**Background**

A drives supplier sells servo amplifiers to machine and robot builders, through distributors and its own web shop. It needs the matching motor: an AC servo motor of 400 W with a built-in 24-bit optical encoder and no brake. Motors ship singly in cartons, and one with a broken connector comes back. The maker builds small electric motors.

**Goals**

- 1.27 N m continuous at 3000 rpm, 4.46 N m peak, 6000 rpm at light load.
- Run from the existing amplifier: three-phase 200 V, 2.5 A continuous, 9.3 A peak.
- Know the rotor's angle within a turn at power-up.
- Carry 245 N sideways on the shaft, 25 mm from the mounting face, and 74 N along it either way, for 15,000 hours at 3000 rpm.
- Let a repair shop replace the encoder without disturbing bearings or winding.
- Factory cost of at most 75 US dollars at 100,000 motors a year.

**Constraints**

- Mounting: 60 mm square flange, four M5 bolts on a 70 mm circle, pilot 50 h7 and 3 mm high.
- Shaft: 14 h6, 30 mm long, 5 x 5 x 14 mm key, M5 thread in the end.
- At most 95 mm behind the mounting face, 10 mm beyond the flange's side, and 1.25 kg.
- Both plugs fit on one side. The six-pole power plug has two unused brake poles and four M2 screws, in pairs 23 and 16 mm apart. The encoder plug has two M2 screws on a diagonal of 12.6 x 9.4 mm.
- IP67 with plugs fitted, except at the shaft.
- 0 to 40 °C, continuous duty, mounted on an aluminium plate of 250 x 250 x 6 mm.
- A casting or moulding tool may have one side slide at most.
- The clean room holds one bench, at the end of the line.

**Design reasoning**

## What the ratings ask

1.27 N m at 3000 rpm is 1.27 × 314 = 399 W. Three cases size the motor: heat at continuous torque, voltage at 6000 rpm, and the side load on the shaft. The front bearing's centre lies 4 mm behind the mounting face, so 245 N acts on a lever of 29 mm.

## Four housings behind a 60 mm flange

A front flange, stator frame, rear bracket and encoder cover stand in a row: 11.5 + 37 + 19 + 18 = 85.5 mm. Their corners are hollowed to 5.5 mm radius round the mounting bolts. That leaves 1.5 mm of wall between a hollow and the 56 mm stator bore, which fixes the stator's diameter.

| Choice | Alternative | Why it loses |
|---|---|---|
| Twelve separate teeth, each wound by itself | One-piece core, wound by needle | A 2 mm needle lane takes 12 of the slot's 43 mm². The wire needs 2 × 58 × 0.526² = 32 mm², so it doesn't fit, even without insulation |
| Extruded frame | Frame cast in one with the flange | At 2° draft a 37 mm core narrows by 1.3 mm in radius. Boring that away opens pores in a 1.5 mm sealing wall |
| Cast flange, bracket and cover | Milled from solid | Five more minutes on each is 25,000 machine hours a year, which the cost aim can't carry |
| Encoder on the motor's own shaft | Encoder with two bearings and a coupling | Two 5 mm bearings alone exceed the 9.5 mm left under the length limit |

The frame holds about 25 cm³. Steel would add 0.13 kg and use nearly all the mass in hand, so it is aluminium.

## Turns between current and voltage

Twelve teeth and ten poles suit short tooth coils. The bore is 38 mm, the core 31.5 mm long and the air gap 0.4 mm. Each tooth has 58 turns, so each phase has 232. A tooth's flux is estimated at 0.23 mWb with warm magnets.

- Torque at 2.5 A: 1.5 × 5 × 232 × 0.966 × 0.00023 × 3.54 = 1.37 N m in the air gap.
- Voltage at 6000 rpm: 232 × 0.966 × 0.00023 × 3142 × √3 = 281 V peak between lines. The amplifier has 200 × √2 = 283 V.

Sixty turns would need 290 V. Fifty-five would give 1.30 N m in the air gap, and losses would raise the current at rated torque to an estimated 2.55 to 2.6 A; 55 × 2.6 / 2.5 = 57.2, hence 58.

Standard wire of 0.475 mm would then need 34 mm², all the room inside the liners, and 0.45 mm would lose 2 W more. The wire is therefore drawn to 0.46 mm to order, about 9 tonnes a year.

Two rows of ten magnets are staggered by 3°, half the 6° cogging period. At 6000 rpm a 3.05 g magnet pulls with about 20 N on 140 mm² of adhesive, 0.15 MPa; glass tape backs it.

The frame is shrunk over the core with 0.09 mm of interference. At 100 °C aluminium outgrows steel by 11 × 10⁻⁶ × 56 × 80 = 0.05 mm, so 0.04 mm remains nominally. A film of adhesive and a dowel back the grip.

## Side load and thrust on two bearings

The bearings' centres are 53 mm apart. The front one, a 6202, carries 245 × 82 / 53 = 379 N; the rear one, a 6000, carries 134 N. The front outer ring is bonded in the flange. The rear one slides, pushed forward by a wave spring: 27 N/mm × 3.7 mm = 100 N. Even 10% weak it gives 90 N at nominal height, so inward thrust of 74 N doesn't unload the bearings. A spring of 81 N would then give only 73 N.

Outward thrust adds to the spring: 174 N. The front bearing's equivalent load is 0.56 × 379 + 1.8 × 174 = 525 N. With a rating of 7.65 kN, that gives about 17,000 h at 3000 rpm. The rear bearing is loaded less for its rating.

If the spring is 10% strong, the front bearing's load is 0.56 × 379 + 1.8 × 184 = 543 N, and its life about 15,500 h. With the shaft down, the rotor's 4 N cut that to about 14,900 h, so the spring must be ordered to give at most 109 N as fitted.

Bending at the front bearing is 245 × 29 = 7100 N mm, or 21 MPa in the 15 mm journal.

## Getting the heat out of the coil ends

Copper loss is about 3 × 2.42² × 2.98 Ω = 52 W with a hot winding. With iron and friction the estimate is 72 W. Air round the rear coil ends would hold heat in, so filled epoxy bonds them to the rear bracket. The estimate is then 100 °C on the housing and 120 °C in the winding, at 40 °C around it. Both await a heat run.

## Twenty-four bits on the motor's shaft

A reflective chip reads a glass disc of 2048 lines and divides each by 8192: 2¹¹ × 2¹³ = 2²⁴. An absolute track gives the angle at power-up. The gap is 1.5 mm. The disc's hub slides on the shaft to a gauge that stands on the bracket, so the lengths of shaft, frame and flange don't add up in that gap.

## Sockets, leads and water

Joining 24 coil ends by hand is 2.4 million joints a year. Instead, each coil ends on two pins, and a ring-shaped board behind the coils joins them into three phases. The power socket's three phase contacts are soldered straight into that board; the fourth, earth, is screwed to the bracket. The socket lies behind a window 0.5 mm smaller all round, so a pull on the plug can't draw it out.

The plug's two brake poles meet no contacts. The rib that keys the plug would stop the groove between one of them and phase W, and leave a creepage path of 2.3 mm where 3 mm is wanted. The grooves between the other contacts run at least 1.2 mm past the blades, so that every path is 3.3 mm or longer.

The encoder socket stands 8.5 mm beyond the side. It can be struck in the carton, whose insert must still be designed and drop-tested. Five thin leads run from the socket round the encoder board to a small plug.

The narrow frame joints have no room for O-rings and get liquid gasket. The cover has an O-ring, the encoder socket a gasket, and the power socket is potted in.

## Materials and processes

| Pieces | Material | Process, and what it asks |
|---|---|---|
| Front flange, rear bracket, encoder cover | aluminium A380 | die-cast, painted, then machined; 1 to 2° draft on outside and rooms; one slide each for bracket and cover |
| Stator frame | aluminium 6063-T6 | extruded, sawn, bored; screw holes and dowel groove run through |
| Stator and rotor sheets | electrical steel M400-50A | stamped 0.5 mm, stacked; the strip's bonding varnish is baked |
| Shaft | steel C45 | turned, milled, ground; reliefs at the seats |
| Tooth and terminal insulators, board support | PPS-GF40 | injection moulded |
| Power and encoder sockets | PBT-GF30 V0 | moulded round their contacts |
| Power and earth contacts; balance rings | brass C260 | stamped |
| Signal and shield contacts | phosphor bronze | stamped flat |
| Encoder hub | aluminium 6061-T6 | turned; pilot, seat and bore in one holding |
| Connection and encoder boards | FR4 | etched, four layers |
| Socket gasket | rubber NBR | pressed in a shut mould |

Bearings, magnets, springs, wire, disc, optical chip, O-rings, key, screws and the hot-surface label are bought.

## Closing the motor before the clean room

1. Wind the teeth, close them into a ring, and shrink on the frame.
2. Solder socket, connection board and coil pins.
3. Set this stator on the bracket, fit the earth screw, test and pot.
4. Drop in the wave spring and the rear bearing's O-ring, then lower in the flange with its bearing and rotor, on a guide against the magnets' pull. Four M3 x 50 screws clamp flange, frame and bracket.
5. On the clean bench, fit hub, disc, support and board from the rear.
6. Plug in the leads with the cover held 20 mm off, then close it.

For repair, four screws free the cover, and the encoder comes off from behind. A new disc must be centred, and its offset to the poles stored again.

## Check against the brief

| Target | Verdict |
|---|---|
| 1.27 N m at 2.5 A | to be tested; with losses the current is an estimated 2.6 × 55 / 58 = 2.47 A at most; the flux is an estimate, so the torque at 2.5 A must be measured |
| 4.46 N m at 9.3 A | to be tested; about 4.8 N m in the air gap before losses |
| 6000 rpm | to be tested; 281 of 283 V with warm magnets, but 284 V once they are 10 °C colder, and about 306 V while they are 80 °C colder and so 9% stronger. The amplifier must then weaken the field; whether the existing one can is still to be checked |
| 24 bits, angle at power-up | met in resolution; accuracy to be tested |
| Shaft loads, 15,000 h | bearing fatigue life to be confirmed by the bearing's maker: about 17,000 h, but only 14,900 h, a miss, if the spring is 10% over its force and the shaft points down; its order must say 109 N at most; grease life when hot to be tested |
| Thrust of 74 N either way | to be tested; a spring 10% weak leaves 90 − 74 = 16 N, of which the rotor's weight takes 4 N with the shaft up; 0.1 mm more room takes another 2.4 N, so the length tolerances must be summed |
| 95 mm, 10 mm, 1.25 kg | met: 85.5 mm, 8.5 mm, 1.1 kg |
| Mounting, shaft and plug sizes | met: flange 60, holes on 70, pilot 50 h7 x 3; shaft 14 h6 x 30, key 5 x 5 x 14, M5; plug screws 23, 16 and 12.6 x 9.4 mm apart. That the two plugs clear each other must be checked on their drawings |
| IP67 | to be tested |
| Continuous duty at 40 °C | to be tested |
| Encoder repair | access met: it all lies behind the bracket; needs a clean bench, and a way for the shop to centre and bond the disc, still to be worked out |
| One slide, one clean bench | slides met: one each for bracket and cover, none elsewhere; bench not shown: even round the clock it has 5.3 minutes a motor, and steps 5 and 6 must be timed |
| 75 dollars | not costed, which must be done before release; cast housings, the extruded frame and the connection board serve it |

Heat is the weakest point. A 100 °C housing leaves 5 °C for the encoder's 105 °C connector and nothing for the NBR seals. The seals must become FKM, and the connector one with a higher rating unless the heat run shows more room; neither is in the model yet. The housing also burns at a touch: a yellow hot-surface label is stuck to the encoder cover's side, and the manual must ask for a guard where hands can reach.

## The heat run and the amplifier decide

The heat run must show whether the housing stays at 100 °C. If the existing amplifier can't weaken the field, a motor only 10 °C below its full heat won't reach 6000 rpm. Fewer turns would cure that, but 55 already need up to 2.6 A, so the buyer must be asked which rating may give way; no answer is in yet.

design.py (build123d, millimetres) builds the pieces and their assembly, and ends with product, the parts list, where each made piece names the folder of its shop programs. Its other words: bodies: what moves as one, the first standing still; joins: how the copies of a body hold; joints: a tree, each at 0 in the pose drawn; flexible: thin and springy; cables: drawn only; order: each copy with the way it comes from, and how far; show: about six seconds of the product at work; part_of: the larger machine; in_place: wound, tied or threaded where it sits; carries: the load of its use; yearly: how many are made in a year; spec: the ratings, loads, sizes and flows of such a product; drives: what moves each axis; tools: tool points with their payload; tolerances: datums, sizes and fits that matter, by piece. Part 1 of 2:

FILE: design.py
"""AC servo motor, 400 W at 3000 rpm, 200 V, 60 mm flange, with a 24-bit optical encoder."""

import math
from functools import cache

from build123d import *


# ---------------------------------------------------------------- housings
SQUARE = 60
COVER_LEN, BRACKET_LEN, FRAME_LEN, FLANGE_LEN = 18, 19, 37, 11.5
Z_BRACKET = COVER_LEN
Z_FRAME = Z_BRACKET + BRACKET_LEN
Z_FLANGE = Z_FRAME + FRAME_LEN
Z_FACE = Z_FLANGE + FLANGE_LEN  # the mounting face, 85.5 from the rear
BOLT_CIRCLE, BOLT_HOLE, BOLT_CHAMFER = 70, 5.5, 0.45  # the 60 mm servo flange, for M5 bolts
BOLT_XY = BOLT_CIRCLE / 2 * math.cos(math.radians(45))
HOLLOW_R = 5.5  # the corners are hollowed round the mounting bolts
EDGE_R = 1.3
SEAM = 0.25  # the broken edge at each joint
DRAFT, CORE_DRAFT, PIN_DRAFT = 1, 2, 3
STOCK = 0.4  # left on cast faces that are machined
CAST_FILLET, MOULD_FILLET = 0.7, 0.3
NOTCH_DEEP, NOTCH_R = 3.8, 3.6
SCREW_X, SCREW_Y = 16.1, 26.7  # tie and cover screws lie on opposite sides of each corner
TIE_SCREWS = [(-SCREW_X, -SCREW_Y), (SCREW_Y, -SCREW_X), (SCREW_X, SCREW_Y), (-SCREW_Y, SCREW_X)]
COVER_SCREWS = [(-x, y) for x, y in TIE_SCREWS]
M3_CLEAR, M2_CLEAR = 3.4, 2.2
PITCH = {2: 0.4, 3: 0.5, 5: 0.8}
TIE_SCREW_LEN, COVER_SCREW_LEN = 50, 14
TIE_WASHER_D, TIE_WASHER_T = 6, 0.5
M3_THREAD, M3_DRILLED = 7, 8.5

FRAME_BORE, FRAME_CHAMFER = 56, 0.2
SHOULDER_D, SHOULDER_LEN = 55.4, 2.6  # the core stops on this shoulder of the frame, and the flange is centred in it
FRAME_GROWTH = 0.04  # both ends of the bore stand about 0.065 wider once the frame is shrunk on; the spigots are turned to suit, and keep 0.025 of play
FRONT_SPIGOT_D, FRONT_SPIGOT_BORE = SHOULDER_D + FRAME_GROWTH, 53.5
REAR_SPIGOT_D, REAR_SPIGOT_BORE = FRAME_BORE + FRAME_GROWTH, 53.7
SPIGOT_LEN, LEAD_IN = 2.4, 0.3

PLATE_T, PLATE_R, PLATE_CHAMFER = 6, 6, 0.35
PILOT_D, PILOT_H, PILOT_CHAMFER = 50, 3, 0.6
UNDERCUT_W, UNDERCUT_DEEP = 0.7, 0.2
OPENING_D, OPENING_CHAMFER, LIP_T = 25, 0.5, 1.5
DIMPLE_CIRCLE, DIMPLE_D, DIMPLE_DEEP = 36.5, 2.8, 0.7
FRONT_BORE, FRONT_OD, FRONT_W, FRONT_RING = 15, 35, 11, 21.4  # bearing 6202 C3, whose inner ring lies open in the pilot
FRONT_SEAT_D = FRONT_OD + 0.02  # G7: the outer ring is bonded in
SNAP_T, SNAP_W, SNAP_GROOVE, SNAP_SLOT, SNAP_EDGE = 1.2, 1.7, 36.1, 1.3, 1.7  # snap ring SB 35
FRONT_SEAT = PILOT_H - LIP_T  # from the mounting face
FRONT_BOSS_END = FRONT_SEAT - FRONT_W - SNAP_SLOT - SNAP_EDGE
FRONT_BOSS_D, FRONT_BOSS_STEP = 37.7, -7.1  # milled true to the spigot where it reaches into the potted coil ends
FLANGE_ROOM = [(26.5, -4.6, 1.2), (23.7, -3.4, 1.2), (23, -0.6, 1), (20.2, -0.6, 1), (20, -6.6, 0.7), (19 + STOCK, -7.4, 0.7)]  # corners (r, z, radius) of the room over the coil ends
FLANGE_RIBS, RIB_T, RIB_EDGE = 8, 2, -5.6

REAR_BORE, REAR_OD, REAR_W, REAR_RING = 10, 26, 8, 15.1  # bearing 6000 C3
WEB_T, WEB_HOLE, REAR_BOSS_D, REAR_BOSS_TOP = 3, 13.5, 31.4, 15
WAVE_OD, WAVE_ID, WAVE_T, WAVE_TURNS, WAVES = 25.4, 21, 0.4, 4, 3.5
WAVE_FREE, WAVE_HIGH = 7.2, 3.5  # 27 N/mm: 100 N, which the rated thrust of 74 N doesn't lift even if the spring is 10% weak
CREEP_CORD, CREEP_GROOVE, CREEP_SLOT = 1.5, 28.5, 2  # an O-ring centres the rear outer ring and keeps it from creeping
COVER_BORE, COVER_BORE_DEEP, COVER_CORD = 53, 3.2, 1
COVER_CHAMFER, COVER_CHAMFER_TOL = 1.4, 0.05  # within this band it squeezes the O-ring by 15 to 21%
COVER_SPIGOT_D, COVER_SPIGOT_BORE, COVER_SPIGOT_LEN = COVER_BORE - 0.03, 49.6, 2.9
REGISTER_D, REGISTER_DEEP = 32.7, 1  # seats the encoder's board support
BOARD_SCREW_R, BOARD_SCREW_ANGLES, BOARD_SCREW_LEN = 18.2, (90, 215, 325), 16  # uneven, so that the board fits one way only
BOARD_BOSS_D, BOARD_BOSS_TOP, BOARD_THREAD, BOARD_DRILLED = 5.4, 8, 5.6, 6.3
EARTH_AT, EARTH_BOSS_D, EARTH_BOSS_TOP, EARTH_FACE_D = (13, -17), 6.4, 5, 7  # the boss is spot-faced to bare metal
EARTH_SCREW_LEN, EARTH_WASHER_D, EARTH_WASHER_T = 8, 5.6, 1  # DIN 7980
WINDOW_W, WINDOW_H, WINDOW_R, WINDOW_Z = 18, 7, 2, 9  # for the power plug; from the bracket's rear face
CHANNEL_W, CHANNEL_R, CHANNEL_FLOOR = 20.2, 28.6, 4.5  # the power socket slides down it, behind the window
PLUG_HOLES = [(-11.5, 9), (-8, 15.5), (8, 15.5), (11.5, 9)]  # M2 for the power plug; x and z
PLUG_THREAD, PLUG_DRILLED = 3.5, 4.2

COVER_WALL, COVER_ROOM_D, COVER_EDGE_R = 2, 51.8, 0.4  # its rear face is plain
POCKET_R, POCKET_DEEP = 3.7, 10
SLIT_Y, SLIT_HIGH, SLIT_DEEP, SLIT_R = (-13, 20), 0.9, 0.8, 1.5  # pry slit in the joint on the -x side
SOCKET_X, SOCKET_Z = -8.6, 8.8  # centre of the encoder socket
PAD_W, PAD_H, PAD_R, PAD_Y, PAD_DRAFT = 19, 15.6, 2.8, -30.55, 5
PORT_W, PORT_H, PORT_R, PORT_V = 9.2, 6, 2.7, 1  # the way for the encoder leads
STOP_D, STOP_HIGH = 3.6, 0.8  # two bosses on the pad take the socket's screws, and limit the gasket's squeeze
SOCKET_THREAD, SOCKET_DRILLED, SOCKET_SCREW_LEN = 4, 4.7, 5
LABEL_W, LABEL_T, LABEL_R, LABEL_Z = 18, 0.15, 1.5, 9  # the hot-surface label, on the cover's +x side

# ---------------------------------------------------------------- stator: 12 teeth, tooth coils in star
TEETH, FIRST_TOOTH = 12, 285
TOOTH_ANGLES = [FIRST_TOOTH + 360 / TEETH * k for k in range(TEETH)]
HALF_PITCH = 180 / TEETH
SHEET, SHEETS = 0.5, 63  # a stack is made up to its height within 0.25, by a sheet more or less
CORE_LEN = SHEET * SHEETS
Z_CORE = Z_FLANGE - SHOULDER_LEN - CORE_LEN
Z_MIDDLE = Z_CORE + CORE_LEN / 2
STATOR_D, STATOR_BORE = FRAME_BORE + 0.09, 38  # the frame is shrunk on
TOOTH_W, TOOTH_NECK, TOOTH_ROOT = 4.5, 19.9, 25.5
TIP_R, TIP_ANGLE, YOKE_R, LAMINATION_FILLET = 19.6, 11, 25.6, 0.25
TONGUE_AT, TONGUE_D, TONGUE_PLAY = 26.85, 1, 0.05
DOWEL_D, DOWEL_LEN, DOWEL_GROOVE, DOWEL_ANGLE = 1.5, 16, 1.6, FIRST_TOOTH - 180  # clocks the core in the frame
PEG_AT, PEG_D, PEG_HOLE, PEG_LEN = 25.6, 1, 1.1, 1.5
INSULATOR_IN, INSULATOR_OUT, INSULATOR_BASE = 19.25, 26.2, 1.5
WIRE_BEND_R = 0.8  # on the two edges of the base that the wire is bent over
INNER_CHEEK, OUTER_CHEEK, BOARD_CHEEK = 4.3, 5.7, 7.2  # heights over the core; at the rear the outer cheek carries the connection board
INSULATOR_TIP_W, INSULATOR_YOKE_W, MOULD_DRAFT = 6.6, 11.6, 0.6
TERMINAL_IN, TERMINAL_W, TERMINAL_R = 17.3, 7.4, 18.5  # the rear inner cheek, and the circle of the terminal pins in it
TERMINAL_D, TERMINAL_LEN, TERMINAL_DEEP, WRAP_LEN = 0.8, 7, 2.2, 1.5
LINER_T, LINER_R, LINER_LEN, LINER_FLAP, LINER_PLAY = 0.18, 0.2, CORE_LEN + 2.8, 1.6, 0.02
TURNS, WIRE_D, COIL_CORNER = 58, 0.46, 3.2  # 0.526 at most over the enamel; all coils are wound the same way
RING_ID, RING_OD, RING_T, RING_PIN_HOLE, RING_TAIL_HOLE = 34.4, 52.4, 1.2, 1.2, 1.3  # connection board
Z_RING = Z_CORE - BOARD_CHEEK - RING_T
RESIN_ID, RESIN_OD, RESIN_SKIN, MANDREL_D = 38.1, 52.7, 0.5, 34
SIGNAL_LEAD_D = 0.7

# ---------------------------------------------------------------- rotor: 10 poles in two staggered rows
POLES, STAGGER = 10, 3  # half a cogging period
PACK_SHEETS = 32  # to a row of magnets
PACK_LEN = SHEET * PACK_SHEETS
Z_ROTOR = Z_MIDDLE - PACK_LEN
ROTOR_BORE, ROTOR_CORE_D, ROTOR_RIB_W, ROTOR_RIB_H = 16, 31.3, 0.8, 0.6
TAB_SLOT_W, TAB_SLOT_DEEP, TAB_PLAY = 3.5, 1.1, 0.05  # a tab in each sheet's bore runs in this slot of the shaft
MAGNET_T, MAGNET_EDGE, GLUE_LINE, BINDING_T = 2.8, 2.5, 0.03, 0.15  # leaves an air gap of 0.4
MAGNET_LEN, MAGNET_PLAY = PACK_LEN - 0.3, 0.08
BALANCE_D, BALANCE_T, BALANCE_HOLE, BALANCE_CIRCLE = 32, 2, 2, 24
SHAFT_D, SHAFT_OUT, SHAFT_CHAMFER = 14, 30, 0.4  # 14 h6
KEY_W, KEY_LEN, KEYWAY_DEEP = 5, 14, 3  # DIN 6885 B
KEYWAY_W = KEY_W - 0.03  # P9: the key is driven in
END_THREAD, END_DRILLED = 9, 11.5  # M5, 8 of full thread
Z_SHAFT, HUB_BORE, CENTRE_D = 11, 8, 3  # the shaft's rear end
FLAT_DEEP, FLAT_LEN = 0.5, 6  # for the encoder hub's set screw
Z_REAR_BEARING = Z_BRACKET + WEB_T + WAVE_HIGH
Z_FRONT_BEARING = Z_FACE + FRONT_SEAT - FRONT_W
SHAFT_LEN = Z_FACE + SHAFT_OUT - Z_SHAFT
RELIEF_W, RELIEF_DEEP = 0.8, 0.2
SHAFT_STEPS = {  # diameter, and where the step ends, from the rear end
    "hub seat": (HUB_BORE - 0.01, Z_REAR_BEARING - Z_SHAFT),  # g6
    "rear journal": (REAR_BORE + 0.004, Z_REAR_BEARING + REAR_W - Z_SHAFT),  # the middle of k5
    "neck": (13, Z_ROTOR - BALANCE_T - 1 - Z_SHAFT),
    "core seat": (ROTOR_BORE + 0.06, Z_MIDDLE + PACK_LEN + BALANCE_T - Z_SHAFT),  # ground over the crests of its straight knurl
    "collar": (19, Z_FRONT_BEARING - Z_SHAFT),
    "front journal": (FRONT_BORE + 0.005, Z_FRONT_BEARING + FRONT_W + 1 - Z_SHAFT),  # the middle of k5
    "output": (SHAFT_D, SHAFT_LEN),
}

# ---------------------------------------------------------------- encoder: reflective, absolute within a turn, 2048 lines x 8192 steps = 24 bits
DISC_D, DISC_BORE, DISC_T, TRACK_R = 28, 10, 1, 12
Z_DISC = 10.5  # its patterned face; the hub is slid to a gauge that stands on the bracket, and then locked
HUB_D, HUB_LEN, HUB_SCREW_Z, HUB_SCREW_LEN = 16, 7, 3.5, 4
HUB_PILOT_D = DISC_BORE - 0.2  # the disc is centred by its track on the turning shaft, then bonded
BOARD_D, BOARD_T, Z_BOARD = 42, 1.2, 8  # its face toward the disc
SUPPORT_LEN = Z_BRACKET - Z_BOARD
SUPPORT_OD, SUPPORT_WALL, SUPPORT_PILOT, SUPPORT_BOSS_D = 32.4, 1.3, 0.7, 5
MODULE_W, MODULE_T, MODULE_AT = 4, 1, (0, -TRACK_R)  # 1.5 from the disc
HEADER_X, HEADER_W, HEADER_DEEP, HEADER_HIGH, HEADER_PITCH, PLUG_OUT = 14.5, 7, 5.35, 3.4, 1, 1.5  # Molex Pico-Clasp, 5 ways
HEADER_MOUTH = HEADER_X + 3.5

# ---------------------------------------------------------------- sockets; u across, v along the shaft, w outward
POWER_Y = -23.6  # the plane of the contacts' tails, where w = 0
POWER_W, POWER_H, POWER_R = WINDOW_W + 1, WINDOW_H + 1, 1  # larger than the window, so that no pull draws it out
POWER_FACE_R = 28.15  # its face is bowed like the wall that it lies behind
POWER_FLOOR, POWER_BACK = -1.2, -3.6
POWER_MOUTH_W, POWER_MOUTH_H, POWER_MOUTH_V, POWER_MOUTH_R = 15.2, 4.4, -0.8, 0.8
POWER_PITCH, POWER_ROW = 2.5, -1
POWER_PINS = {name: (k - 0.5) * POWER_PITCH for k, name in enumerate(("W", "U", "V"))}  # the plug's two brake poles, beyond W, meet no contacts
EARTH_PIN = 2.5 * POWER_PITCH
POWER_KEY_U, POWER_KEY_W, POWER_KEY_H = -POWER_PITCH, 1.4, 1  # a rib in the mouth, so that the plug enters one way only
CREEPAGE_W, CREEPAGE_DEEP = 1, 0.8  # the grooves run so far past the blades that every path is 3.3 or longer
POWER_BLADE_W, POWER_BLADE_T, POWER_TIP, EARTH_TIP = 1.3, 0.6, 2.9, 3.7  # earth makes first and breaks last; the mouth and its rib centre the plug before it meets a tip
POWER_RISER, POWER_JOG, POWER_TAIL, POWER_TAIL_W = -2.4, 3.7, 7.3, 0.9  # the contact's way round the mouth and through the connection board; it ends clear of the coils
EARTH_LEG_W, EARTH_EYE_D, EARTH_COLLAR, EARTH_BEND_R = 3, 6.4, 0.8, 0.6
GASKET_T, GASKET_RIM, BUSH_WALL, BUSH_LEN = 1, 0.2, 0.85, 6.6
SOCKET_Y = PAD_Y - STOP_HIGH
SOCKET_OUT = 8.5  # above the side
SOCKET_W, SOCKET_H, SOCKET_R, SOCKET_FLANGE_T, SOCKET_HIGH = 17.9, 14.5, 2.4, 1.25, SQUARE / 2 + SOCKET_OUT + SOCKET_Y
SOCKET_FLOOR, SOCKET_BOSS, SIGNAL_TAIL = 1.8, 1.4, 3.6
FIXING_U, FIXING_V = 6.3, 4.7
SOCKET_SCREWS = [(-FIXING_U, FIXING_V), (FIXING_U, -FIXING_V)]
INSERTS = [(FIXING_U, FIXING_V), (-FIXING_U, -FIXING_V)]
INSERT_D = 3
INSERT_THREAD, INSERT_LEN, INSERT_WAIST = 4, 5.8, 2  # blind, knurled and waisted
TOWER = [(-8.7, -7.1, 1.4), (-3.9, -7.1, 1.4), (-3.9, -2.45, 0.4), (8.7, -2.45, 0.6), (8.7, 7.1, 2), (4.6, 7.1, 1.2), (3.6, 5.9, 0.8), (-4.05, 5.9, 0.5), (-4.05, 2.45, 2.2), (-8.7, 2.45, 0.6)]
MOUTH = [(-7.4, -1.5, 0.4), (7.4, -1.5, 0.4), (7.4, 1.55, 0.4), (3.15, 1.55, 0.4), (3.15, 4.4, 0.4), (-3.15, 4.4, 0.4), (-3.15, 1.55, 0.4), (-7.4, 1.55, 0.4)]  # a T, which keys the plug
SIGNAL_PITCH, SIGNAL_ROWS = 1.8, (0.6, 2.4)
SIGNAL_PINS = [((k - 1.5) * SIGNAL_PITCH, SIGNAL_ROWS[0]) for k in range(4)] + [((k - 1) * SIGNAL_PITCH, SIGNAL_ROWS[1]) for k in range(3)]
SIGNAL_BLADE_W, SIGNAL_BLADE_T, SIGNAL_TIP = 0.6, 0.4, 5.9
SHIELD_V, SHIELD_SPAN, SHIELD_PRONG_W, SHIELD_TIP = -0.5, 15.6, 1.1, 6.5
LOCK_WASHER_D, LOCK_WASHER_T = 4.3, 0.5

BOTTOM = (Align.CENTER, Align.CENTER, Align.MIN)
TOP = (Align.CENTER, Align.CENTER, Align.MAX)


def polar(r, angle):
    return (r * math.cos(math.radians(angle)), r * math.sin(math.radians(angle)))


def lean(length, angle):
    return length * math.tan(math.radians(angle))


def outline(corners, plane=Plane.XY):
    """A closed sketch through corners (x, y) or (x, y, radius)."""
    with BuildSketch(plane) as shape:
        flat = [c[:2] for c in corners]
        turns_left = sum(a[0] * b[1] - a[1] * b[0] for a, b in zip(flat, flat[1:] + flat[:1])) > 0
        Polygon(*(flat if turns_left else flat[::-1]), align=None)
        for x, y, radius in (c for c in corners if len(c) == 3):
            fillet(shape.vertices().sort_by_distance((x, y, 0))[0], radius)
    return shape.sketch


def turned(corners):
    """A solid of revolution about z, from corners (r, z) or (r, z, radius)."""
    with BuildPart() as solid:
        revolve(outline(corners, Plane.XZ), Axis.Z)
    return solid.part


def drafted(sketch, length, angle):
    """A sketch extruded by length, whose sides lean in by angle (out, if it is negative)."""
    prisms = []
    for base in sketch.faces():
        way = base.normal_at() * math.copysign(1, length)
        with BuildPart() as prism:
            extrude(base, amount=abs(length), dir=way)
            draft([f for f in prism.faces() if abs(f.normal_at().dot(way)) < 0.5], Plane(base.center(), z_dir=way), angle)
        prisms.append(prism.solid())
    return prisms


def mouth_of(d):
    """The diameter to which a tapped hole is chamfered."""
    return 1.12 * d


def tapped_hole(d, thread, drilled, flat=False):
    """A blind tapped hole that runs from z = 0 toward -z, with its chamfer and the drill's point."""
    core, mouth = (d - PITCH[d]) / 2, (mouth_of(d) - d) / 2
    point = 0 if flat else lean(core, 20)
    return turned([(0, 1), (d / 2 + mouth, 1), (d / 2 + mouth, 0), (d / 2, -mouth), (d / 2, -thread), (core, -thread), (core, -drilled), (0, -drilled - point)])


def side_plane(x, y, z):
    """A plane on the socket side: u along x, v along the shaft, w outward."""
    return Plane((x, y, z), x_dir=(1, 0, 0), z_dir=(0, -1, 0))


def housing_section(z, inset=0):
    """The square with hollowed corners that all four housings share."""
    with BuildSketch(Plane.XY.offset(z)) as section:
        Rectangle(SQUARE - 2 * inset, SQUARE - 2 * inset)
        with GridLocations(2 * BOLT_XY + 20, 2 * BOLT_XY + 20, 2, 2):
            RectangleRounded(20 + 2 * (HOLLOW_R + inset), 20 + 2 * (HOLLOW_R + inset), HOLLOW_R + inset, mode=Mode.SUBTRACT)
        fillet([v for v in section.vertices() if max(abs(v.X), abs(v.Y)) > SQUARE / 2 - inset - 0.01], EDGE_R - inset)
    return section.sketch


# ================================================================ front flange; z = 0 is the mounting face
@cache
def flange_room():
    """What the die's core forms: the room for the coil ends, and the bearing bore as cast."""
    bottom, bore, lip = -FLANGE_LEN - SPIGOT_LEN, FRONT_OD / 2 - STOCK, OPENING_D / 2 - STOCK
    with BuildPart() as room:
        add(turned([(0, bottom), (FRONT_SPIGOT_BORE / 2, bottom), *FLANGE_ROOM, (FRONT_BOSS_D / 2 + STOCK, FRONT_BOSS_END), (bore, FRONT_BOSS_END),
                    (bore - 0.4, FRONT_SEAT - STOCK, CAST_FILLET), (lip, FRONT_SEAT - STOCK), (lip - 0.1, PILOT_H), (0, PILOT_H)]))
        with BuildSketch(Plane.XY.offset(RIB_EDGE), mode=Mode.PRIVATE) as plan:
            with PolarLocations(23, FLANGE_RIBS, 180 / FLANGE_RIBS):
                Rectangle(10, RIB_T)  # ribs tie the bearing boss to the wall
        add(drafted(plan.sketch, -RIB_EDGE, -CORE_DRAFT), mode=Mode.SUBTRACT)
        fillet(room.edges(Select.NEW), CAST_FILLET)
    return room.part


@cache
def flange_casting():
    neck = FLANGE_LEN - PLATE_T - SEAM
    with BuildPart() as casting:
        with BuildSketch(Plane.XY.offset(-PLATE_T), mode=Mode.PRIVATE) as plan:
            RectangleRounded(SQUARE, SQUARE, PLATE_R)
        add(drafted(plan.sketch, PLATE_T + STOCK, DRAFT))
        add(drafted(housing_section(-PLATE_T), -neck, DRAFT))
        add(drafted(housing_section(-PLATE_T - neck, lean(neck, DRAFT)), -SEAM - STOCK, 45))
        with Locations((0, 0, STOCK)):
            Cone(PILOT_D / 2 + STOCK + 0.15, PILOT_D / 2 + STOCK, PILOT_H - STOCK, align=BOTTOM)
        with Locations((0, 0, -FLANGE_LEN - SPIGOT_LEN)):
            Cone(FRONT_SPIGOT_D / 2 + STOCK - 0.1, FRONT_SPIGOT_D / 2 + STOCK, SPIGOT_LEN - STOCK, align=BOTTOM)
        add(flange_room(), mode=Mode.SUBTRACT)
        with BuildSketch(Plane.XY.offset(STOCK), mode=Mode.PRIVATE) as plan:  # notches sink the tie screws below the mounting face
            with PolarLocations(0, 4):
                with Locations((-SCREW_X, -SCREW_Y - 4)):
                    SlotCenterToCenter(8, 2 * NOTCH_R, rotation=90)
        add(drafted(plan.sketch, -NOTCH_DEEP - STOCK, PIN_DRAFT), mode=Mode.SUBTRACT)
        with Locations((0, 0, -PLATE_T)):
            with PolarLocations(BOLT_CIRCLE / 2, 4, 45):
                Cone(BOLT_HOLE / 2 - 0.6, BOLT_HOLE / 2 - 0.25, PLATE_T + STOCK, align=BOTTOM, mode=Mode.SUBTRACT)  # cored, then drilled
        with Locations((0, 0, PILOT_H)):
            with PolarLocations(DIMPLE_CIRCLE / 2, 4, 45):
                Cone(DIMPLE_D / 2 - 0.3, DIMPLE_D / 2, DIMPLE_DEEP, align=TOP, mode=Mode.SUBTRACT)
    return casting.part


def spigot_cut(face, way, d, length):
    """The stock that is turned off a joint face at z = face and off its spigot, which points along way."""
    return turned([(d / 2, face), (45, face), (45, face + way * (length + 1)), (d / 2 - LEAD_IN - 1, face + way * (length + 1)), (d / 2, face + way * (length - LEAD_IN))])


def plate_chamfer():
    """What is milled off the rim of the mounting face, so that it doesn't cut."""
    with BuildPart() as rim:
        Box(SQUARE + 2, SQUARE + 2, PLATE_CHAMFER, align=TOP)
        with BuildSketch(Plane.XY.offset(-PLATE_CHAMFER), mode=Mode.PRIVATE) as plan:
            RectangleRounded(SQUARE, SQUARE, PLATE_R)
        add(drafted(plan.sketch, PLATE_CHAMFER, 45), mode=Mode.SUBTRACT)
    return rim.part


def make_front_flange():
    pilot, opening, bore, groove = PILOT_D / 2, OPENING_D / 2, FRONT_SEAT_D / 2, FRONT_SEAT - FRONT_W
    with BuildPart() as flange:
        add(flange_casting())
        add(turned([(pilot - UNDERCUT_DEEP, 0), (45, 0), (45, PILOT_H), (pilot - PILOT_CHAMFER, PILOT_H), (pilot, PILOT_H - PILOT_CHAMFER),
                    (pilot, UNDERCUT_W), (pilot - UNDERCUT_DEEP, UNDERCUT_W)]), mode=Mode.SUBTRACT)  # mounting face and pilot, 50 h7
        add(plate_chamfer(), mode=Mode.SUBTRACT)
        add(spigot_cut(-FLANGE_LEN, -1, FRONT_SPIGOT_D, SPIGOT_LEN), mode=Mode.SUBTRACT)
        with BuildSketch(Plane.XY.offset(FRONT_BOSS_STEP)):  # the outside of the bearing boss
            Circle(FRONT_BOSS_D / 2 + 3 * STOCK)
            Circle(FRONT_BOSS_D / 2, mode=Mode.SUBTRACT)
        extrude(amount=FRONT_BOSS_END - FRONT_BOSS_STEP, mode=Mode.SUBTRACT)
        add(turned([(0, PILOT_H), (opening + OPENING_CHAMFER, PILOT_H), (opening, PILOT_H - OPENING_CHAMFER), (opening, FRONT_SEAT), (bore, FRONT_SEAT),
                    (bore, groove), (SNAP_GROOVE / 2, groove), (SNAP_GROOVE / 2, groove - SNAP_SLOT), (bore, groove - SNAP_SLOT),
                    (bore, FRONT_BOSS_END + 0.5), (bore + 0.5, FRONT_BOSS_END), (0, FRONT_BOSS_END)]), mode=Mode.SUBTRACT)  # bearing seat, 35 G7
        with PolarLocations(BOLT_CIRCLE / 2, 4, 45):
            CounterSinkHole(BOLT_HOLE / 2, BOLT_HOLE / 2 + BOLT_CHAMFER, PLATE_T + 0.1, 90)
        with Locations(*TIE_SCREWS):
            Hole(M3_CLEAR / 2)
    return flange.part


# ================================================================ stator frame; z = 0 is its rear end
def dowel_groove():
    """Extruded with the profile, for the dowel that clocks the core."""
    with BuildSketch() as groove:
        with PolarLocations(STATOR_D / 2 - DOWEL_D, 1, DOWEL_ANGLE):
            SlotCenterToCenter(2 * DOWEL_D, DOWEL_GROOVE)
    return groove.sketch


def make_stator_frame():
    bore, shoulder, step = FRAME_BORE / 2, SHOULDER_D / 2, FRAME_LEN - SHOULDER_LEN
    with BuildPart() as frame:
        extrude(housing_section(0), amount=FRAME_LEN)
        add(turned([(0, 0), (bore + FRAME_CHAMFER, 0), (bore, FRAME_CHAMFER), (bore, step - RELIEF_W), (bore + RELIEF_DEEP, step - RELIEF_W), (bore + RELIEF_DEEP, step),
                    (shoulder, step), (shoulder, FRAME_LEN - FRAME_CHAMFER), (shoulder + FRAME_CHAMFER, FRAME_LEN), (0, FRAME_LEN)]), mode=Mode.SUBTRACT)
        extrude(dowel_groove(), amount=FRAME_LEN, mode=Mode.SUBTRACT)
        with Locations(*TIE_SCREWS):
            Hole(M3_CLEAR / 2)
    return frame.part


# ================================================================ rear bracket; z = 0 is its rear joint face
BOARD_SCREWS = [polar(BOARD_SCREW_R, angle) for angle in BOARD_SCREW_ANGLES]
BRACKET_PARTING = BRACKET_LEN - SEAM
CREEP_Z = WEB_T + WAVE_HIGH + REAR_W / 2


def bracket_side(z):
    """Half the width of the drafted bracket at z."""
    return SQUARE / 2 - lean(BRACKET_PARTING - z, DRAFT)


@cache
def bracket_room():
    """What the die's core forms: the room that is potted, the power socket's channel, and the bearing bore as cast."""
    top, wall, bore, hole = BRACKET_LEN + SPIGOT_LEN, REAR_SPIGOT_BORE / 2, REAR_OD / 2 - STOCK, WEB_HOLE / 2 - STOCK
    with BuildPart() as room:
        add(turned([(0, top), (wall, top), (wall - lean(top - WEB_T, CORE_DRAFT), WEB_T, 1.2), (REAR_BOSS_D / 2 + 0.4, WEB_T, 1),
                    (REAR_BOSS_D / 2, REAR_BOSS_TOP), (bore, REAR_BOSS_TOP), (bore - 0.4, WEB_T + STOCK, CAST_FILLET), (hole, WEB_T + STOCK),
                    (hole - 0.15, REGISTER_DEEP - STOCK), (0, REGISTER_DEEP - STOCK)]))
        with BuildSketch(Plane.XY.offset(top), mode=Mode.PRIVATE) as plan:
            Circle(CHANNEL_R)
            with Locations((0, -CHANNEL_R)):
                Rectangle(CHANNEL_W, 12, mode=Mode.INTERSECT)
            fillet(plan.vertices(), 0.8)
        add(drafted(plan.sketch, CHANNEL_FLOOR - top, DRAFT))
        with BuildSketch(Plane.XY.offset(BOARD_BOSS_TOP), mode=Mode.PRIVATE) as plan:
            for angle in BOARD_SCREW_ANGLES:
                with PolarLocations(BOARD_SCREW_R - 0.5, 1, angle):
                    SlotCenterToCenter(1, BOARD_BOSS_D)
        add(drafted(plan.sketch, WEB_T - BOARD_BOSS_TOP - 0.2, -PIN_DRAFT), mode=Mode.SUBTRACT)
        with BuildSketch(Plane.XY.offset(EARTH_BOSS_TOP + STOCK), mode=Mode.PRIVATE) as plan:
            SlotCenterPoint((Vector(EARTH_AT) + Vector(BOARD_SCREWS[2])) / 2, EARTH_AT, EARTH_BOSS_D)  # the earth pad runs into the nearest boss
        add(drafted(plan.sketch, WEB_T - EARTH_BOSS_TOP - STOCK - 0.2, -PIN_DRAFT), mode=Mode.SUBTRACT)
    return room.part


@cache
def power_window():
    """What the die's slide forms: the window in front of the power socket."""
    with BuildPart() as window:
        with BuildSketch(side_plane(0, -SQUARE / 2, WINDOW_Z), mode=Mode.PRIVATE) as plan:
            RectangleRounded(WINDOW_W, WINDOW_H, WINDOW_R)
        add(drafted(plan.sketch, -4, CORE_DRAFT))
    return window.part


@cache
def bracket_casting():
    front, spigot, bore = REAR_SPIGOT_D / 2 + STOCK, COVER_SPIGOT_D / 2 + STOCK, COVER_SPIGOT_BORE / 2 - STOCK
    with BuildPart() as casting:
        add(drafted(housing_section(BRACKET_PARTING), SEAM - BRACKET_PARTING, DRAFT))
        add(drafted(housing_section(BRACKET_PARTING), SEAM + STOCK, 45))
        add(drafted(housing_section(SEAM, SQUARE / 2 - bracket_side(SEAM)), -SEAM - STOCK, 45))
        with Locations((0, 0, BRACKET_LEN + STOCK)):
            Cone(front, front - 0.1, SPIGOT_LEN - STOCK, align=BOTTOM)
        with Locations((0, 0, -COVER_SPIGOT_LEN)):
            Cone(spigot - 0.1, spigot, COVER_SPIGOT_LEN - STOCK, align=BOTTOM)
        add(turned([(0, -COVER_SPIGOT_LEN), (bore + 0.15, -COVER_SPIGOT_LEN), (bore, -STOCK, CAST_FILLET), (REGISTER_D / 2 - STOCK + 0.1, -STOCK),
                    (REGISTER_D / 2 - STOCK, REGISTER_DEEP - STOCK), (0, REGISTER_DEEP - STOCK)]), mode=Mode.SUBTRACT)
        add(bracket_room(), mode=Mode.SUBTRACT)
    return casting.part


PLUG_SCREWS = [side_plane(x, -bracket_side(z), z) for x, z in PLUG_HOLES]


def make_rear_bracket():
    bore, groove, hole, register, land = REAR_OD / 2, CREEP_GROOVE / 2, WEB_HOLE / 2, REGISTER_D / 2, COVER_SPIGOT_BORE / 2
    upper, lower = CREEP_Z + CREEP_SLOT / 2, CREEP_Z - CREEP_SLOT / 2
    with BuildPart() as bracket:
        add(bracket_casting())
        add(power_window(), mode=Mode.SUBTRACT)
        add(spigot_cut(BRACKET_LEN, 1, REAR_SPIGOT_D, SPIGOT_LEN), mode=Mode.SUBTRACT)
        add(spigot_cut(0, -1, COVER_SPIGOT_D, COVER_SPIGOT_LEN), mode=Mode.SUBTRACT)
        add(turned([(0, REAR_BOSS_TOP), (bore + 0.5, REAR_BOSS_TOP), (bore, REAR_BOSS_TOP - 0.5), (bore, upper), (groove, upper), (groove, lower), (bore, lower),
                    (bore, WEB_T), (hole, WEB_T), (hole, REGISTER_DEEP), (register, REGISTER_DEEP), (register, LEAD_IN), (register + LEAD_IN, 0),
                    (land, 0), (land, -COVER_SPIGOT_LEN), (0, -COVER_SPIGOT_LEN)]), mode=Mode.SUBTRACT)  # bearing seat, 26 H6, register and land
        with Locations(*[(x, y, BRACKET_LEN) for x, y in TIE_SCREWS]):
            add(tapped_hole(3, M3_THREAD, M3_DRILLED), mode=Mode.SUBTRACT)
        with Locations(*[Location((x, y, 0), (180, 0, 0)) for x, y in COVER_SCREWS]):
            add(tapped_hole(3, M3_THREAD, M3_DRILLED), mode=Mode.SUBTRACT)
        with Locations((*EARTH_AT, EARTH_BOSS_TOP)):
            Cylinder(EARTH_FACE_D / 2, 2 * STOCK, align=BOTTOM, mode=Mode.SUBTRACT)
            Hole(M3_CLEAR / 2, EARTH_BOSS_TOP)
        with Locations(*[Location((x, y, 0), (180, 0, 0)) for x, y in BOARD_SCREWS]):
            add(tapped_hole(2, BOARD_THREAD, BOARD_DRILLED), mode=Mode.SUBTRACT)
        with Locations(*PLUG_SCREWS):
            add(tapped_hole(2, PLUG_THREAD, PLUG_DRILLED, flat=True), mode=Mode.SUBTRACT)
    return bracket.part


# ================================================================ encoder cover; z = 0 is its rear face
COVER_SIDE = bracket_side(0)


@cache
def cover_room():
    top = COVER_LEN + STOCK
    return turned([(0, top), (COVER_ROOM_D / 2, top), (COVER_ROOM_D / 2 - lean(top - COVER_WALL, CORE_DRAFT), COVER_WALL, 1.5), (0, COVER_WALL)])


@cache
def lead_port():
    """What the die's slide forms through the wall: the way for the encoder leads."""
    with BuildPart() as port:
        with BuildSketch(side_plane(SOCKET_X, PAD_Y, SOCKET_Z + PORT_V), mode=Mode.PRIVATE) as plan:
            RectangleRounded(PORT_W, PORT_H, PORT_R)
        add(drafted(plan.sketch, -10, CORE_DRAFT))
    return port.part


@cache
def cover_casting():
    with BuildPart() as casting:
        add(drafted(housing_section(COVER_LEN + STOCK, SQUARE / 2 - COVER_SIDE), -COVER_LEN - STOCK, DRAFT))
        fillet(casting.faces().sort_by(Axis.Z)[0].edges(), COVER_EDGE_R)
        with BuildSketch(mode=Mode.PRIVATE) as plan:  # pockets for the cover screws open into the hollowed corners
            with PolarLocations(0, 4):
                with Locations((SCREW_X + 6, -SCREW_Y - 6)):
                    RectangleRounded(12 + 2 * POCKET_R + 0.6, 12 + 2 * POCKET_R + 0.6, POCKET_R + 0.3)
        add(drafted(plan.sketch, POCKET_DEEP, CORE_DRAFT), mode=Mode.SUBTRACT)
        with BuildSketch(side_plane(SOCKET_X, PAD_Y, SOCKET_Z), mode=Mode.PRIVATE) as plan:
            RectangleRounded(PAD_W, PAD_H, PAD_R)
        add(drafted(plan.sketch, -2.2, -PAD_DRAFT))
        with Locations(side_plane(SOCKET_X, PAD_Y, SOCKET_Z)):
            with Locations(*SOCKET_SCREWS):
                Cone(STOP_D / 2, STOP_D / 2 - lean(STOP_HIGH, PAD_DRAFT), STOP_HIGH, align=BOTTOM)
        add(cover_room(), mode=Mode.SUBTRACT)
    return casting.part


def make_encoder_cover():
    bore = COVER_BORE / 2
    with BuildPart() as cover:
        add(cover_casting())
        add(lead_port(), mode=Mode.SUBTRACT)
        add(turned([(0, COVER_LEN - COVER_BORE_DEEP), (bore, COVER_LEN - COVER_BORE_DEEP), (bore, COVER_LEN - COVER_CHAMFER), (bore + COVER_CHAMFER, COVER_LEN),
                    (45, COVER_LEN), (45, COVER_LEN + 1), (0, COVER_LEN + 1)]), mode=Mode.SUBTRACT)  # joint face, and the bore with the O-ring's chamfer
        with BuildSketch(Plane.XY.offset(COVER_LEN)):
            with Locations((SLIT_DEEP - COVER_SIDE - SLIT_R, sum(SLIT_Y) / 2 + 1)):
                SlotOverall(SLIT_Y[1] - SLIT_Y[0] + 2, 2 * SLIT_R, rotation=90)
        extrude(amount=-SLIT_HIGH, mode=Mode.SUBTRACT)
        with Locations(*COVER_SCREWS):
            Hole(M3_CLEAR / 2)
        with Locations(side_plane(SOCKET_X, SOCKET_Y, SOCKET_Z)):
            with Locations(*SOCKET_SCREWS):
                add(tapped_hole(2, SOCKET_THREAD, SOCKET_DRILLED, flat=True), mode=Mode.SUBTRACT)
    return cover.part


def make_hot_label():
    """A triangle with the hot-surface sign printed on it; z = 0 is the glued face."""
    half, high = LABEL_W / 2, LABEL_W * math.sin(math.radians(60))
    with BuildPart() as label:
        extrude(outline([(-half, -7, LABEL_R), (half, -7, LABEL_R), (0, high - 7, LABEL_R)]), amount=LABEL_T)
    return label.part


# ================================================================ stator; each tooth's pieces lie along +x from the motor's axis
SLOT = [polar(TIP_R, TIP_ANGLE), (TOOTH_NECK, TOOTH_W / 2), (TOOTH_ROOT, TOOTH_W / 2), polar(YOKE_R, HALF_PITCH)]  # tip, neck, root and joint of one flank


def both_flanks(points):
    return [*points, *[(p[0], -p[1], *p[2:]) for p in reversed(points)]]


@cache
def segment_section():
    """One tooth with its piece of the yoke."""
    tip, neck, root, joint = SLOT
    flank = [polar(STATOR_BORE / 2 - 1, TIP_ANGLE), *[(*corner, LAMINATION_FILLET) for corner in (tip, neck, root)], joint, polar(STATOR_D / 2 + 2, HALF_PITCH)]
    with BuildSketch() as segment:
        add(outline(both_flanks(flank)))
        Circle(STATOR_D / 2, mode=Mode.INTERSECT)
        Circle(STATOR_BORE / 2, mode=Mode.SUBTRACT)
        with Locations(polar(TONGUE_AT, HALF_PITCH)):
            Circle(TONGUE_D / 2 - TONGUE_PLAY)  # tongue
        with Locations(polar(TONGUE_AT, -HALF_PITCH)):
            Circle(TONGUE_D / 2, mode=Mode.SUBTRACT)  # groove
        with Locations((PEG_AT, 0)):
            Circle(PEG_HOLE / 2, mode=Mode.SUBTRACT)  # pilots the strip, and takes the insulator's peg
        with Locations((STATOR_D / 2, 0)):
            Circle(DOWEL_GROOVE / 2, mode=Mode.SUBTRACT)  # holds the stack on the winder; one of the twelve takes the dowel
    return segment.sketch


def make_segment_lamination():
    with BuildPart() as lamination:
        extrude(segment_section(), amount=SHEET)
    return lamination.part


TERMINALS = [polar(TERMINAL_R, side * HALF_PITCH / 2) for side in (-1, 1)]
TERMINAL_PINS = [Location((x, y, INNER_CHEEK - TERMINAL_DEEP)) for x, y in TERMINALS]


def at_width(a, b, width):
    """Where the line through a and b lies half of width from the tooth's middle."""
    return (a[0] + (b[0] - a[0]) * (width / 2 - a[1]) / (b[1] - a[1]), width / 2)


def tip_flank(width, over=0):
    """The tooth's tip, out to width; over moves it toward the coil."""
    tip, neck = SLOT[:2]
    return [(x + over, y) for x, y in ((STATOR_BORE / 2 - 4, width / 2), at_width(neck, tip, width), neck)]


def yoke_flank(over=0):
    root, joint = SLOT[2:]
    return [(x - over, y) for x, y in (root, at_width(root, joint, INSULATOR_YOKE_W), (STATOR_D / 2, INSULATOR_YOKE_W / 2))]


def insulator_plan(flank, z, inside=INSULATOR_IN):
    """A piece of the tooth's outline, cut back so that it clears the rotor and the spigots."""
    with BuildSketch(Plane.XY.offset(z)) as plan:
        add(outline(both_flanks(flank)))
        Circle(INSULATOR_OUT, mode=Mode.INTERSECT)
        Circle(inside, mode=Mode.SUBTRACT)
    return plan.sketch


def wire_bed():
    """Where the mould's cavity reaches down between the cheeks, to round the edges under the wire."""
    (_, tip, neck), (root, back, _) = tip_flank(INSULATOR_TIP_W, LINER_T), yoke_flank(LINER_T)
    return drafted(outline(both_flanks([neck, tip, back, root]), Plane.XY.offset(INSULATOR_BASE)), -WIRE_BEND_R, PIN_DRAFT)[0]


@cache
def end_cap(inside, width, outer_cheek):
    """Caps one end of a tooth; z = 0 lies on the core. The liners stand out beside its base, and two cheeks over them keep the coil end."""
    with BuildPart() as cap:
        extrude(insulator_plan(tip_flank(INSULATOR_TIP_W) + yoke_flank(), 0), amount=INSULATOR_BASE)
        add(wire_bed(), mode=Mode.SUBTRACT)
        with BuildSketch(Plane.YZ.offset(TOOTH_NECK)) as bed:
            Rectangle(TOOTH_W, INSULATOR_BASE, align=(Align.CENTER, Align.MIN))
            fillet(bed.vertices().group_by(Axis.Y)[-1], WIRE_BEND_R)
        extrude(amount=TOOTH_ROOT - TOOTH_NECK)
        add(drafted(insulator_plan(tip_flank(width, LINER_T), INSULATOR_BASE, inside), INNER_CHEEK - INSULATOR_BASE, MOULD_DRAFT))
        add(drafted(insulator_plan(yoke_flank(LINER_T), INSULATOR_BASE), outer_cheek - INSULATOR_BASE, MOULD_DRAFT))
        with Locations((PEG_AT, 0, 0)):
            Cylinder(PEG_D / 2, PEG_LEN, align=TOP)
    return cap.part


def make_tooth_insulator():
    with BuildPart() as insulator:
        add(end_cap(INSULATOR_IN, INSULATOR_TIP_W, OUTER_CHEEK))
    return insulator.part


def make_terminal_pin():
    """z = 0 is the end in the insulator."""
    with BuildPart() as pin:
        Cylinder(TERMINAL_D / 2, TERMINAL_LEN, align=BOTTOM)
        chamfer(pin.edges().filter_by(GeomType.CIRCLE), TERMINAL_D / 4)
    return pin.part


def terminal_cap():
    return end_cap(TERMINAL_IN, TERMINAL_W, BOARD_CHEEK)


def make_terminal_insulator():
    """The rear cap: its inner cheek is moulded over the two pins on which the winder starts and ends the coil."""
    with BuildPart() as insulator:
        add(terminal_cap())
        with Locations(*TERMINAL_PINS):
            add(make_terminal_pin(), mode=Mode.SUBTRACT)
    return insulator.part


def off_centre(a, b, gap):
    """Where the line through a and b lies gap from the middle of the slot."""
    a, b, across = Vector(a), Vector(b), Vector(polar(1, HALF_PITCH - 90))
    return a + (b - a) * (gap - a.dot(across)) / (b - a).dot(across)


def winding_room():
    """The corners that the liner closes round one side of the coil: neck, mouth, back and root of the slot."""
    tip, neck, root, joint = SLOT
    return [Vector(neck), off_centre(neck, tip, LINER_PLAY + 1.5 * LINER_T), off_centre(root, joint, LINER_PLAY), Vector(root)]


def liner_path():
    """The liner's outer face: the short flap, then along the tip, the tooth and the yoke, and the long flap back under the short one."""
    neck, mouth, back, root = winding_room()
    corner = off_centre(neck, mouth, LINER_PLAY)
    return [corner + Vector(polar(LINER_FLAP, HALF_PITCH)), corner, neck, root, back, mouth + (back - mouth).normalized() * 2 * LINER_R]


@cache
def make_slot_liner():
    """Its flaps stand open while the tooth is wound, and are then laid over the coil, where they part it from its neighbour; z = 0 is the middle of the core."""
    path = liner_path()
    middle = (path[2] + path[3]) / 2
    with BuildPart() as liner:
        with BuildSketch():
            for half in ([*path[:3], middle], [middle, *path[3:]]):
                with BuildLine():
                    FilletPolyline(*half, radius=LINER_R + LINER_T)
                    offset(amount=LINER_T, side=Side.LEFT)
                make_face()
        extrude(amount=LINER_LEN / 2, both=True)
    return liner.part


def coil_plan():
    return outline(both_flanks([(corner.X, corner.Y) for corner in winding_room()]))


def coil_envelope(plan):
    """The outside of one coil within plan. Its ends grow with the slot's width, and its two tails are wrapped round the pins; z = 0 is the middle of the core."""
    build, cheek = lean(TERMINAL_R, HALF_PITCH) - TOOTH_W / 2 - 2 * LINER_T, -CORE_LEN / 2 - INNER_CHEEK
    with BuildPart() as envelope:
        with BuildSketch(Plane.YZ.offset(TERMINAL_R), mode=Mode.PRIVATE) as section:
            Rectangle(2 * lean(TERMINAL_R, HALF_PITCH), CORE_LEN + 2 * (INSULATOR_BASE + build))
        add(drafted(section.sketch, STATOR_D / 2 - TERMINAL_R, -HALF_PITCH))
        fillet(envelope.edges().group_by(Axis.X)[1], COIL_CORNER)
        extrude(plan, amount=CORE_LEN, both=True, mode=Mode.INTERSECT)
        for x, y in TERMINALS:
            with Locations((x, y, cheek)):
                Cylinder(TERMINAL_D / 2 + WIRE_D, WRAP_LEN, align=TOP)
            tail = Vector(YOKE_R - 1 - x, -0.7 * y, 1)
            with Locations(Plane((x, y, cheek - WRAP_LEN + WIRE_D), z_dir=tail)):
                Cylinder(WIRE_D / 2, tail.length, align=BOTTOM)
    return envelope.part


def make_coil():
    with BuildPart() as coil:
        with BuildSketch(mode=Mode.PRIVATE) as plan:
            add(coil_plan())
            offset(amount=-LINER_T, kind=Kind.INTERSECTION)
            fillet([v for v in plan.vertices() if abs(v.Y) > TOOTH_W], LINER_R)
        add(coil_envelope(plan.sketch))
        with BuildSketch(Plane.YZ):
            Rectangle(TOOTH_W + 2 * LINER_T, CORE_LEN + 2 * INSULATOR_BASE)
        extrude(amount=STATOR_D, mode=Mode.SUBTRACT)
        with Locations(Location(), Location((0, 0, 0), (180, 0, 0))):
            add(make_slot_liner(), mode=Mode.SUBTRACT)
        with Locations(*TERMINALS):
            Hole(TERMINAL_D / 2)
    return coil.part


RING_PINS = [polar(TERMINAL_R, angle + side * HALF_PITCH / 2) for angle in TOOTH_ANGLES for side in (-1, 1)]
RING_TAILS = {name: (u, POWER_Y) for name, u in POWER_PINS.items()}


def make_connection_board():
    """Joins the twelve coils into three phases and the star point, and carries the power socket."""
    with BuildPart() as board:
        with BuildSketch():
            Circle(RING_OD / 2)
            Circle(RING_ID / 2, mode=Mode.SUBTRACT)
            with Locations(*RING_PINS):
                Circle(RING_PIN_HOLE / 2, mode=Mode.SUBTRACT)
            with Locations(*RING_TAILS.values()):
                Circle(RING_TAIL_HOLE / 2, mode=Mode.SUBTRACT)
        extrude(amount=RING_T)
    return board.part


def round_all_teeth(flank, middle):
    """The outline through one flank's corners on both sides of every tooth, and through a corner in the middle of every slot."""
    corners = [Vector(corner) for corner in (*[(x, -y) for x, y in reversed(flank)], *flank, middle)]
    return outline([tuple(corner.rotate(Axis.Z, angle))[:2] for angle in TOOTH_ANGLES for corner in corners])


def wound_tooth():
    """The room that one coil with its insulators and pins takes in the resin; z = 0 is the middle of the core."""
    with BuildPart() as tooth:
        add(coil_envelope(coil_plan()))
        with Locations((0, 0, CORE_LEN / 2)):
            add(make_tooth_insulator())
        with Locations(Location((0, 0, -CORE_LEN / 2), (180, 0, 0))):
            add(terminal_cap())
            with Locations(*TERMINAL_PINS):
                Cylinder(TERMINAL_D / 2, TERMINAL_LEN, align=BOTTOM)
    return tooth.part

def make_potting():
    """Resin, poured under vacuum round a mandrel that stands on the rear bearing's boss. It fills the slots' mouths, encases the coil ends, the connection board
    and the power socket, and leads their heat to the bracket; the window and the plug's screw holes are masked. z = 0 is the bracket's rear face."""
    core, bore, mandrel = Z_CORE - Z_BRACKET, RESIN_ID / 2, MANDREL_D / 2
    step, top = core - INSULATOR_BASE + RESIN_SKIN / 2, core + CORE_LEN + OUTER_CHEEK + RESIN_SKIN
    tip, neck, root, joint = SLOT
    mouth, middle = off_centre(neck, tip, 0), Z_MIDDLE - Z_BRACKET
    with BuildPart() as resin:
        add(bracket_room())
        add(turned([(FRAME_BORE / 2, BRACKET_LEN), (SQUARE / 2, BRACKET_LEN), (SQUARE / 2, core), (FRAME_BORE / 2, core)]), mode=Mode.SUBTRACT)
        with Locations((0, 0, BRACKET_LEN + SPIGOT_LEN)):
            Cylinder(FRAME_BORE / 2, core - BRACKET_LEN - SPIGOT_LEN, align=BOTTOM)
        with Locations((0, 0, core)):
            Cylinder(RESIN_OD / 2, top - core, align=BOTTOM)
        add(turned([(0, 0), (REAR_OD / 2, 0), (REAR_OD / 2, REAR_BOSS_TOP), (mandrel, REAR_BOSS_TOP), (mandrel, step), (bore, step), (bore, top), (0, top)]), mode=Mode.SUBTRACT)
        with BuildSketch(Plane.XY.offset(middle)):  # along the core it fills the slots' mouths only
            Circle(SQUARE / 2)
            add(round_all_teeth([polar(bore - 1, TIP_ANGLE), tip], mouth), mode=Mode.SUBTRACT)
        extrude(amount=CORE_LEN / 2, both=True, mode=Mode.SUBTRACT)
        with BuildSketch(Plane.XY.offset(middle)):
            add(round_all_teeth([root], joint))
            add(round_all_teeth([neck], mouth), mode=Mode.SUBTRACT)
        extrude(amount=LINER_LEN / 2, both=True, mode=Mode.SUBTRACT)
        with Locations((0, 0, middle)):
            with PolarLocations(0, TEETH, FIRST_TOOTH):
                add(wound_tooth(), mode=Mode.SUBTRACT)
        with BuildSketch(Plane.XY.offset(Z_RING - Z_BRACKET)):
            Circle(RING_OD / 2)
            Circle(RING_ID / 2, mode=Mode.SUBTRACT)
        extrude(amount=RING_T, mode=Mode.SUBTRACT)
        with Locations(side_plane(0, POWER_Y, WINDOW_Z)):
            add(power_socket_blank(), mode=Mode.SUBTRACT)
            with Locations(*POWER_CONTACTS):
                add(make_power_contact(), mode=Mode.SUBTRACT)
            with Locations(EARTH_CONTACT):
                add(make_earth_contact(), mode=Mode.SUBTRACT)
        with Locations((*EARTH_AT, 0)):
            Cylinder(M3_CLEAR / 2, EARTH_SCREW_LEN - EARTH_WASHER_T, align=BOTTOM, mode=Mode.SUBTRACT)
        add(power_window(), mode=Mode.SUBTRACT)
        with Locations(*PLUG_SCREWS):
            Hole(M2_CLEAR / 2, PLUG_DRILLED)
    return resin.solids().sort_by(SortBy.VOLUME)[-1]


# ================================================================ rotor
def shaft_profile():
    """Corners (r, z) from the rear end to the tip; each ground seat has a lead-in, and a relief at its shoulder."""
    (hub, rear, neck, core, collar, front, output) = [(d / 2, end) for d, end in SHAFT_STEPS.values()]
    corners, start = [], 0
    for (r, end), relieved in ((hub, True), (rear, True), (neck, False), (core, True), (collar, False)):
        corners += [(r - SHAFT_CHAMFER, start), (r, start + SHAFT_CHAMFER)]
        corners += [(r, end - RELIEF_W), (r - RELIEF_DEEP, end - RELIEF_W), (r - RELIEF_DEEP, end)] if relieved else [(r, end)]
        start = end
    r, end = front
    corners += [(r - RELIEF_DEEP, start), (r - RELIEF_DEEP, start + RELIEF_W), (r, start + RELIEF_W), (r, end - 0.5), (output[0], end)]
    return corners + [(output[0], SHAFT_LEN - SHAFT_CHAMFER), (output[0] - SHAFT_CHAMFER, SHAFT_LEN)]


TAB_SLOT_END = Z_MIDDLE + PACK_LEN - Z_SHAFT


def make_shaft():
    """z = 0 is the rear end."""
    with BuildPart() as shaft:
        add(turned([(0, CENTRE_D / 2), (CENTRE_D / 2, 0), *shaft_profile(), (0, SHAFT_LEN)]))
        with BuildSketch(Plane.YZ.offset(SHAFT_D / 2 - KEYWAY_DEEP)):
            with Locations((0, SHAFT_LEN)):
                SlotCenterToCenter(2 * KEY_LEN, KEYWAY_W, rotation=90)  # open at the tip
        with BuildSketch(Plane.YZ.offset(ROTOR_BORE / 2 - TAB_SLOT_DEEP)):
            SlotCenterPoint((0, SHAFT_STEPS["neck"][1]), (0, TAB_SLOT_END), TAB_SLOT_W)  # open at the neck
        with BuildSketch(Plane.YZ.offset(HUB_BORE / 2 - FLAT_DEEP)):
            Rectangle(HUB_BORE, 2 * FLAT_LEN)
        extrude(amount=SHAFT_D, mode=Mode.SUBTRACT)
        with Locations((0, 0, SHAFT_LEN)):
            add(tapped_hole(5, END_THREAD, END_DRILLED), mode=Mode.SUBTRACT)
    return shaft.part


def make_rotor_lamination():
    """Its tab lies half the stagger off the middle of a pole: one pack is turned over, and the two rows of magnets stand staggered."""
    with BuildPart() as lamination:
        with BuildSketch():
            Circle(ROTOR_CORE_D / 2)
            with PolarLocations(ROTOR_CORE_D / 2, POLES, 180 / POLES - STAGGER / 2):
                RectangleRounded(2 * ROTOR_RIB_H, ROTOR_RIB_W, LAMINATION_FILLET)  # ribs space the magnets
            Circle(ROTOR_BORE / 2, mode=Mode.SUBTRACT)
            with Locations((ROTOR_BORE / 2, 0)):
                RectangleRounded(2 * (TAB_SLOT_DEEP - 2 * TAB_PLAY), TAB_SLOT_W - 2 * TAB_PLAY, LAMINATION_FILLET)
        extrude(amount=SHEET)
    return lamination.part


def make_magnet():
    """Crowned against cogging."""
    seat = ROTOR_CORE_D / 2 + GLUE_LINE
    half = 180 / POLES - math.degrees((ROTOR_RIB_W / 2 + MAGNET_PLAY) / seat)
    with BuildPart() as magnet:
        with BuildSketch():
            with BuildLine():
                ThreePointArc(polar(seat, -half), (seat, 0), polar(seat, half))
                Line(polar(seat, half), polar(seat + MAGNET_EDGE, half))
                ThreePointArc(polar(seat + MAGNET_EDGE, half), (ROTOR_CORE_D / 2 + MAGNET_T, 0), polar(seat + MAGNET_EDGE, -half))
                Line(polar(seat + MAGNET_EDGE, -half), polar(seat, -half))
            make_face()
        extrude(amount=MAGNET_LEN / 2, both=True)
    return magnet.part


MAGNET_ANGLES = [(row, STAGGER * (row - 0.5) + 360 / POLES * k) for row in (0, 1) for k in range(POLES)]
MAGNET_PLACES = [Location((0, 0, PACK_LEN * (row + 0.5)), (0, 0, angle)) for row, angle in MAGNET_ANGLES]


def make_magnet_binding():
    """Glass tape, wound wet: its resin fills the valleys between the crowns."""
    with BuildPart() as binding:
        Cylinder(ROTOR_CORE_D / 2 + MAGNET_T + BINDING_T, 2 * PACK_LEN, align=BOTTOM)
        Hole(ROTOR_CORE_D / 2 + MAGNET_EDGE + 0.2)
        with Locations(*MAGNET_PLACES):
            add(make_magnet(), mode=Mode.SUBTRACT)
    return binding.part


def make_balance_ring():
    """Closes one end of the core; its holes take balancing putty."""
    with BuildPart() as ring:
        Cylinder(BALANCE_D / 2, BALANCE_T, align=BOTTOM)
        Hole(ROTOR_BORE / 2)
        with PolarLocations(BALANCE_CIRCLE / 2, POLES):
            Hole(BALANCE_HOLE / 2)
    return ring.part


# ================================================================ encoder
def make_encoder_hub():
    """z = 0 is the end of the pilot, level with the disc's pattern."""
    pilot, body, bore = HUB_PILOT_D / 2, HUB_D / 2, HUB_BORE / 2
    with BuildPart() as hub:
        add(turned([(bore, 0), (pilot - LEAD_IN, 0), (pilot, LEAD_IN), (pilot, DISC_T), (body, DISC_T), (body, HUB_LEN - LEAD_IN), (body - LEAD_IN, HUB_LEN),
                    (bore + 0.5, HUB_LEN), (bore, HUB_LEN - 0.5)]))
        with Locations(Plane.YZ.offset(body).shift_origin((body, 0, HUB_SCREW_Z))):
            Hole(1.5, body)  # M3 for the set screw
    return hub.part


def make_code_disc():
    with BuildPart() as disc:
        Cylinder(DISC_D / 2, DISC_T, align=BOTTOM)
        Hole(DISC_BORE / 2)
        chamfer(disc.edges().filter_by(GeomType.CIRCLE), 0.15)
    return disc.part
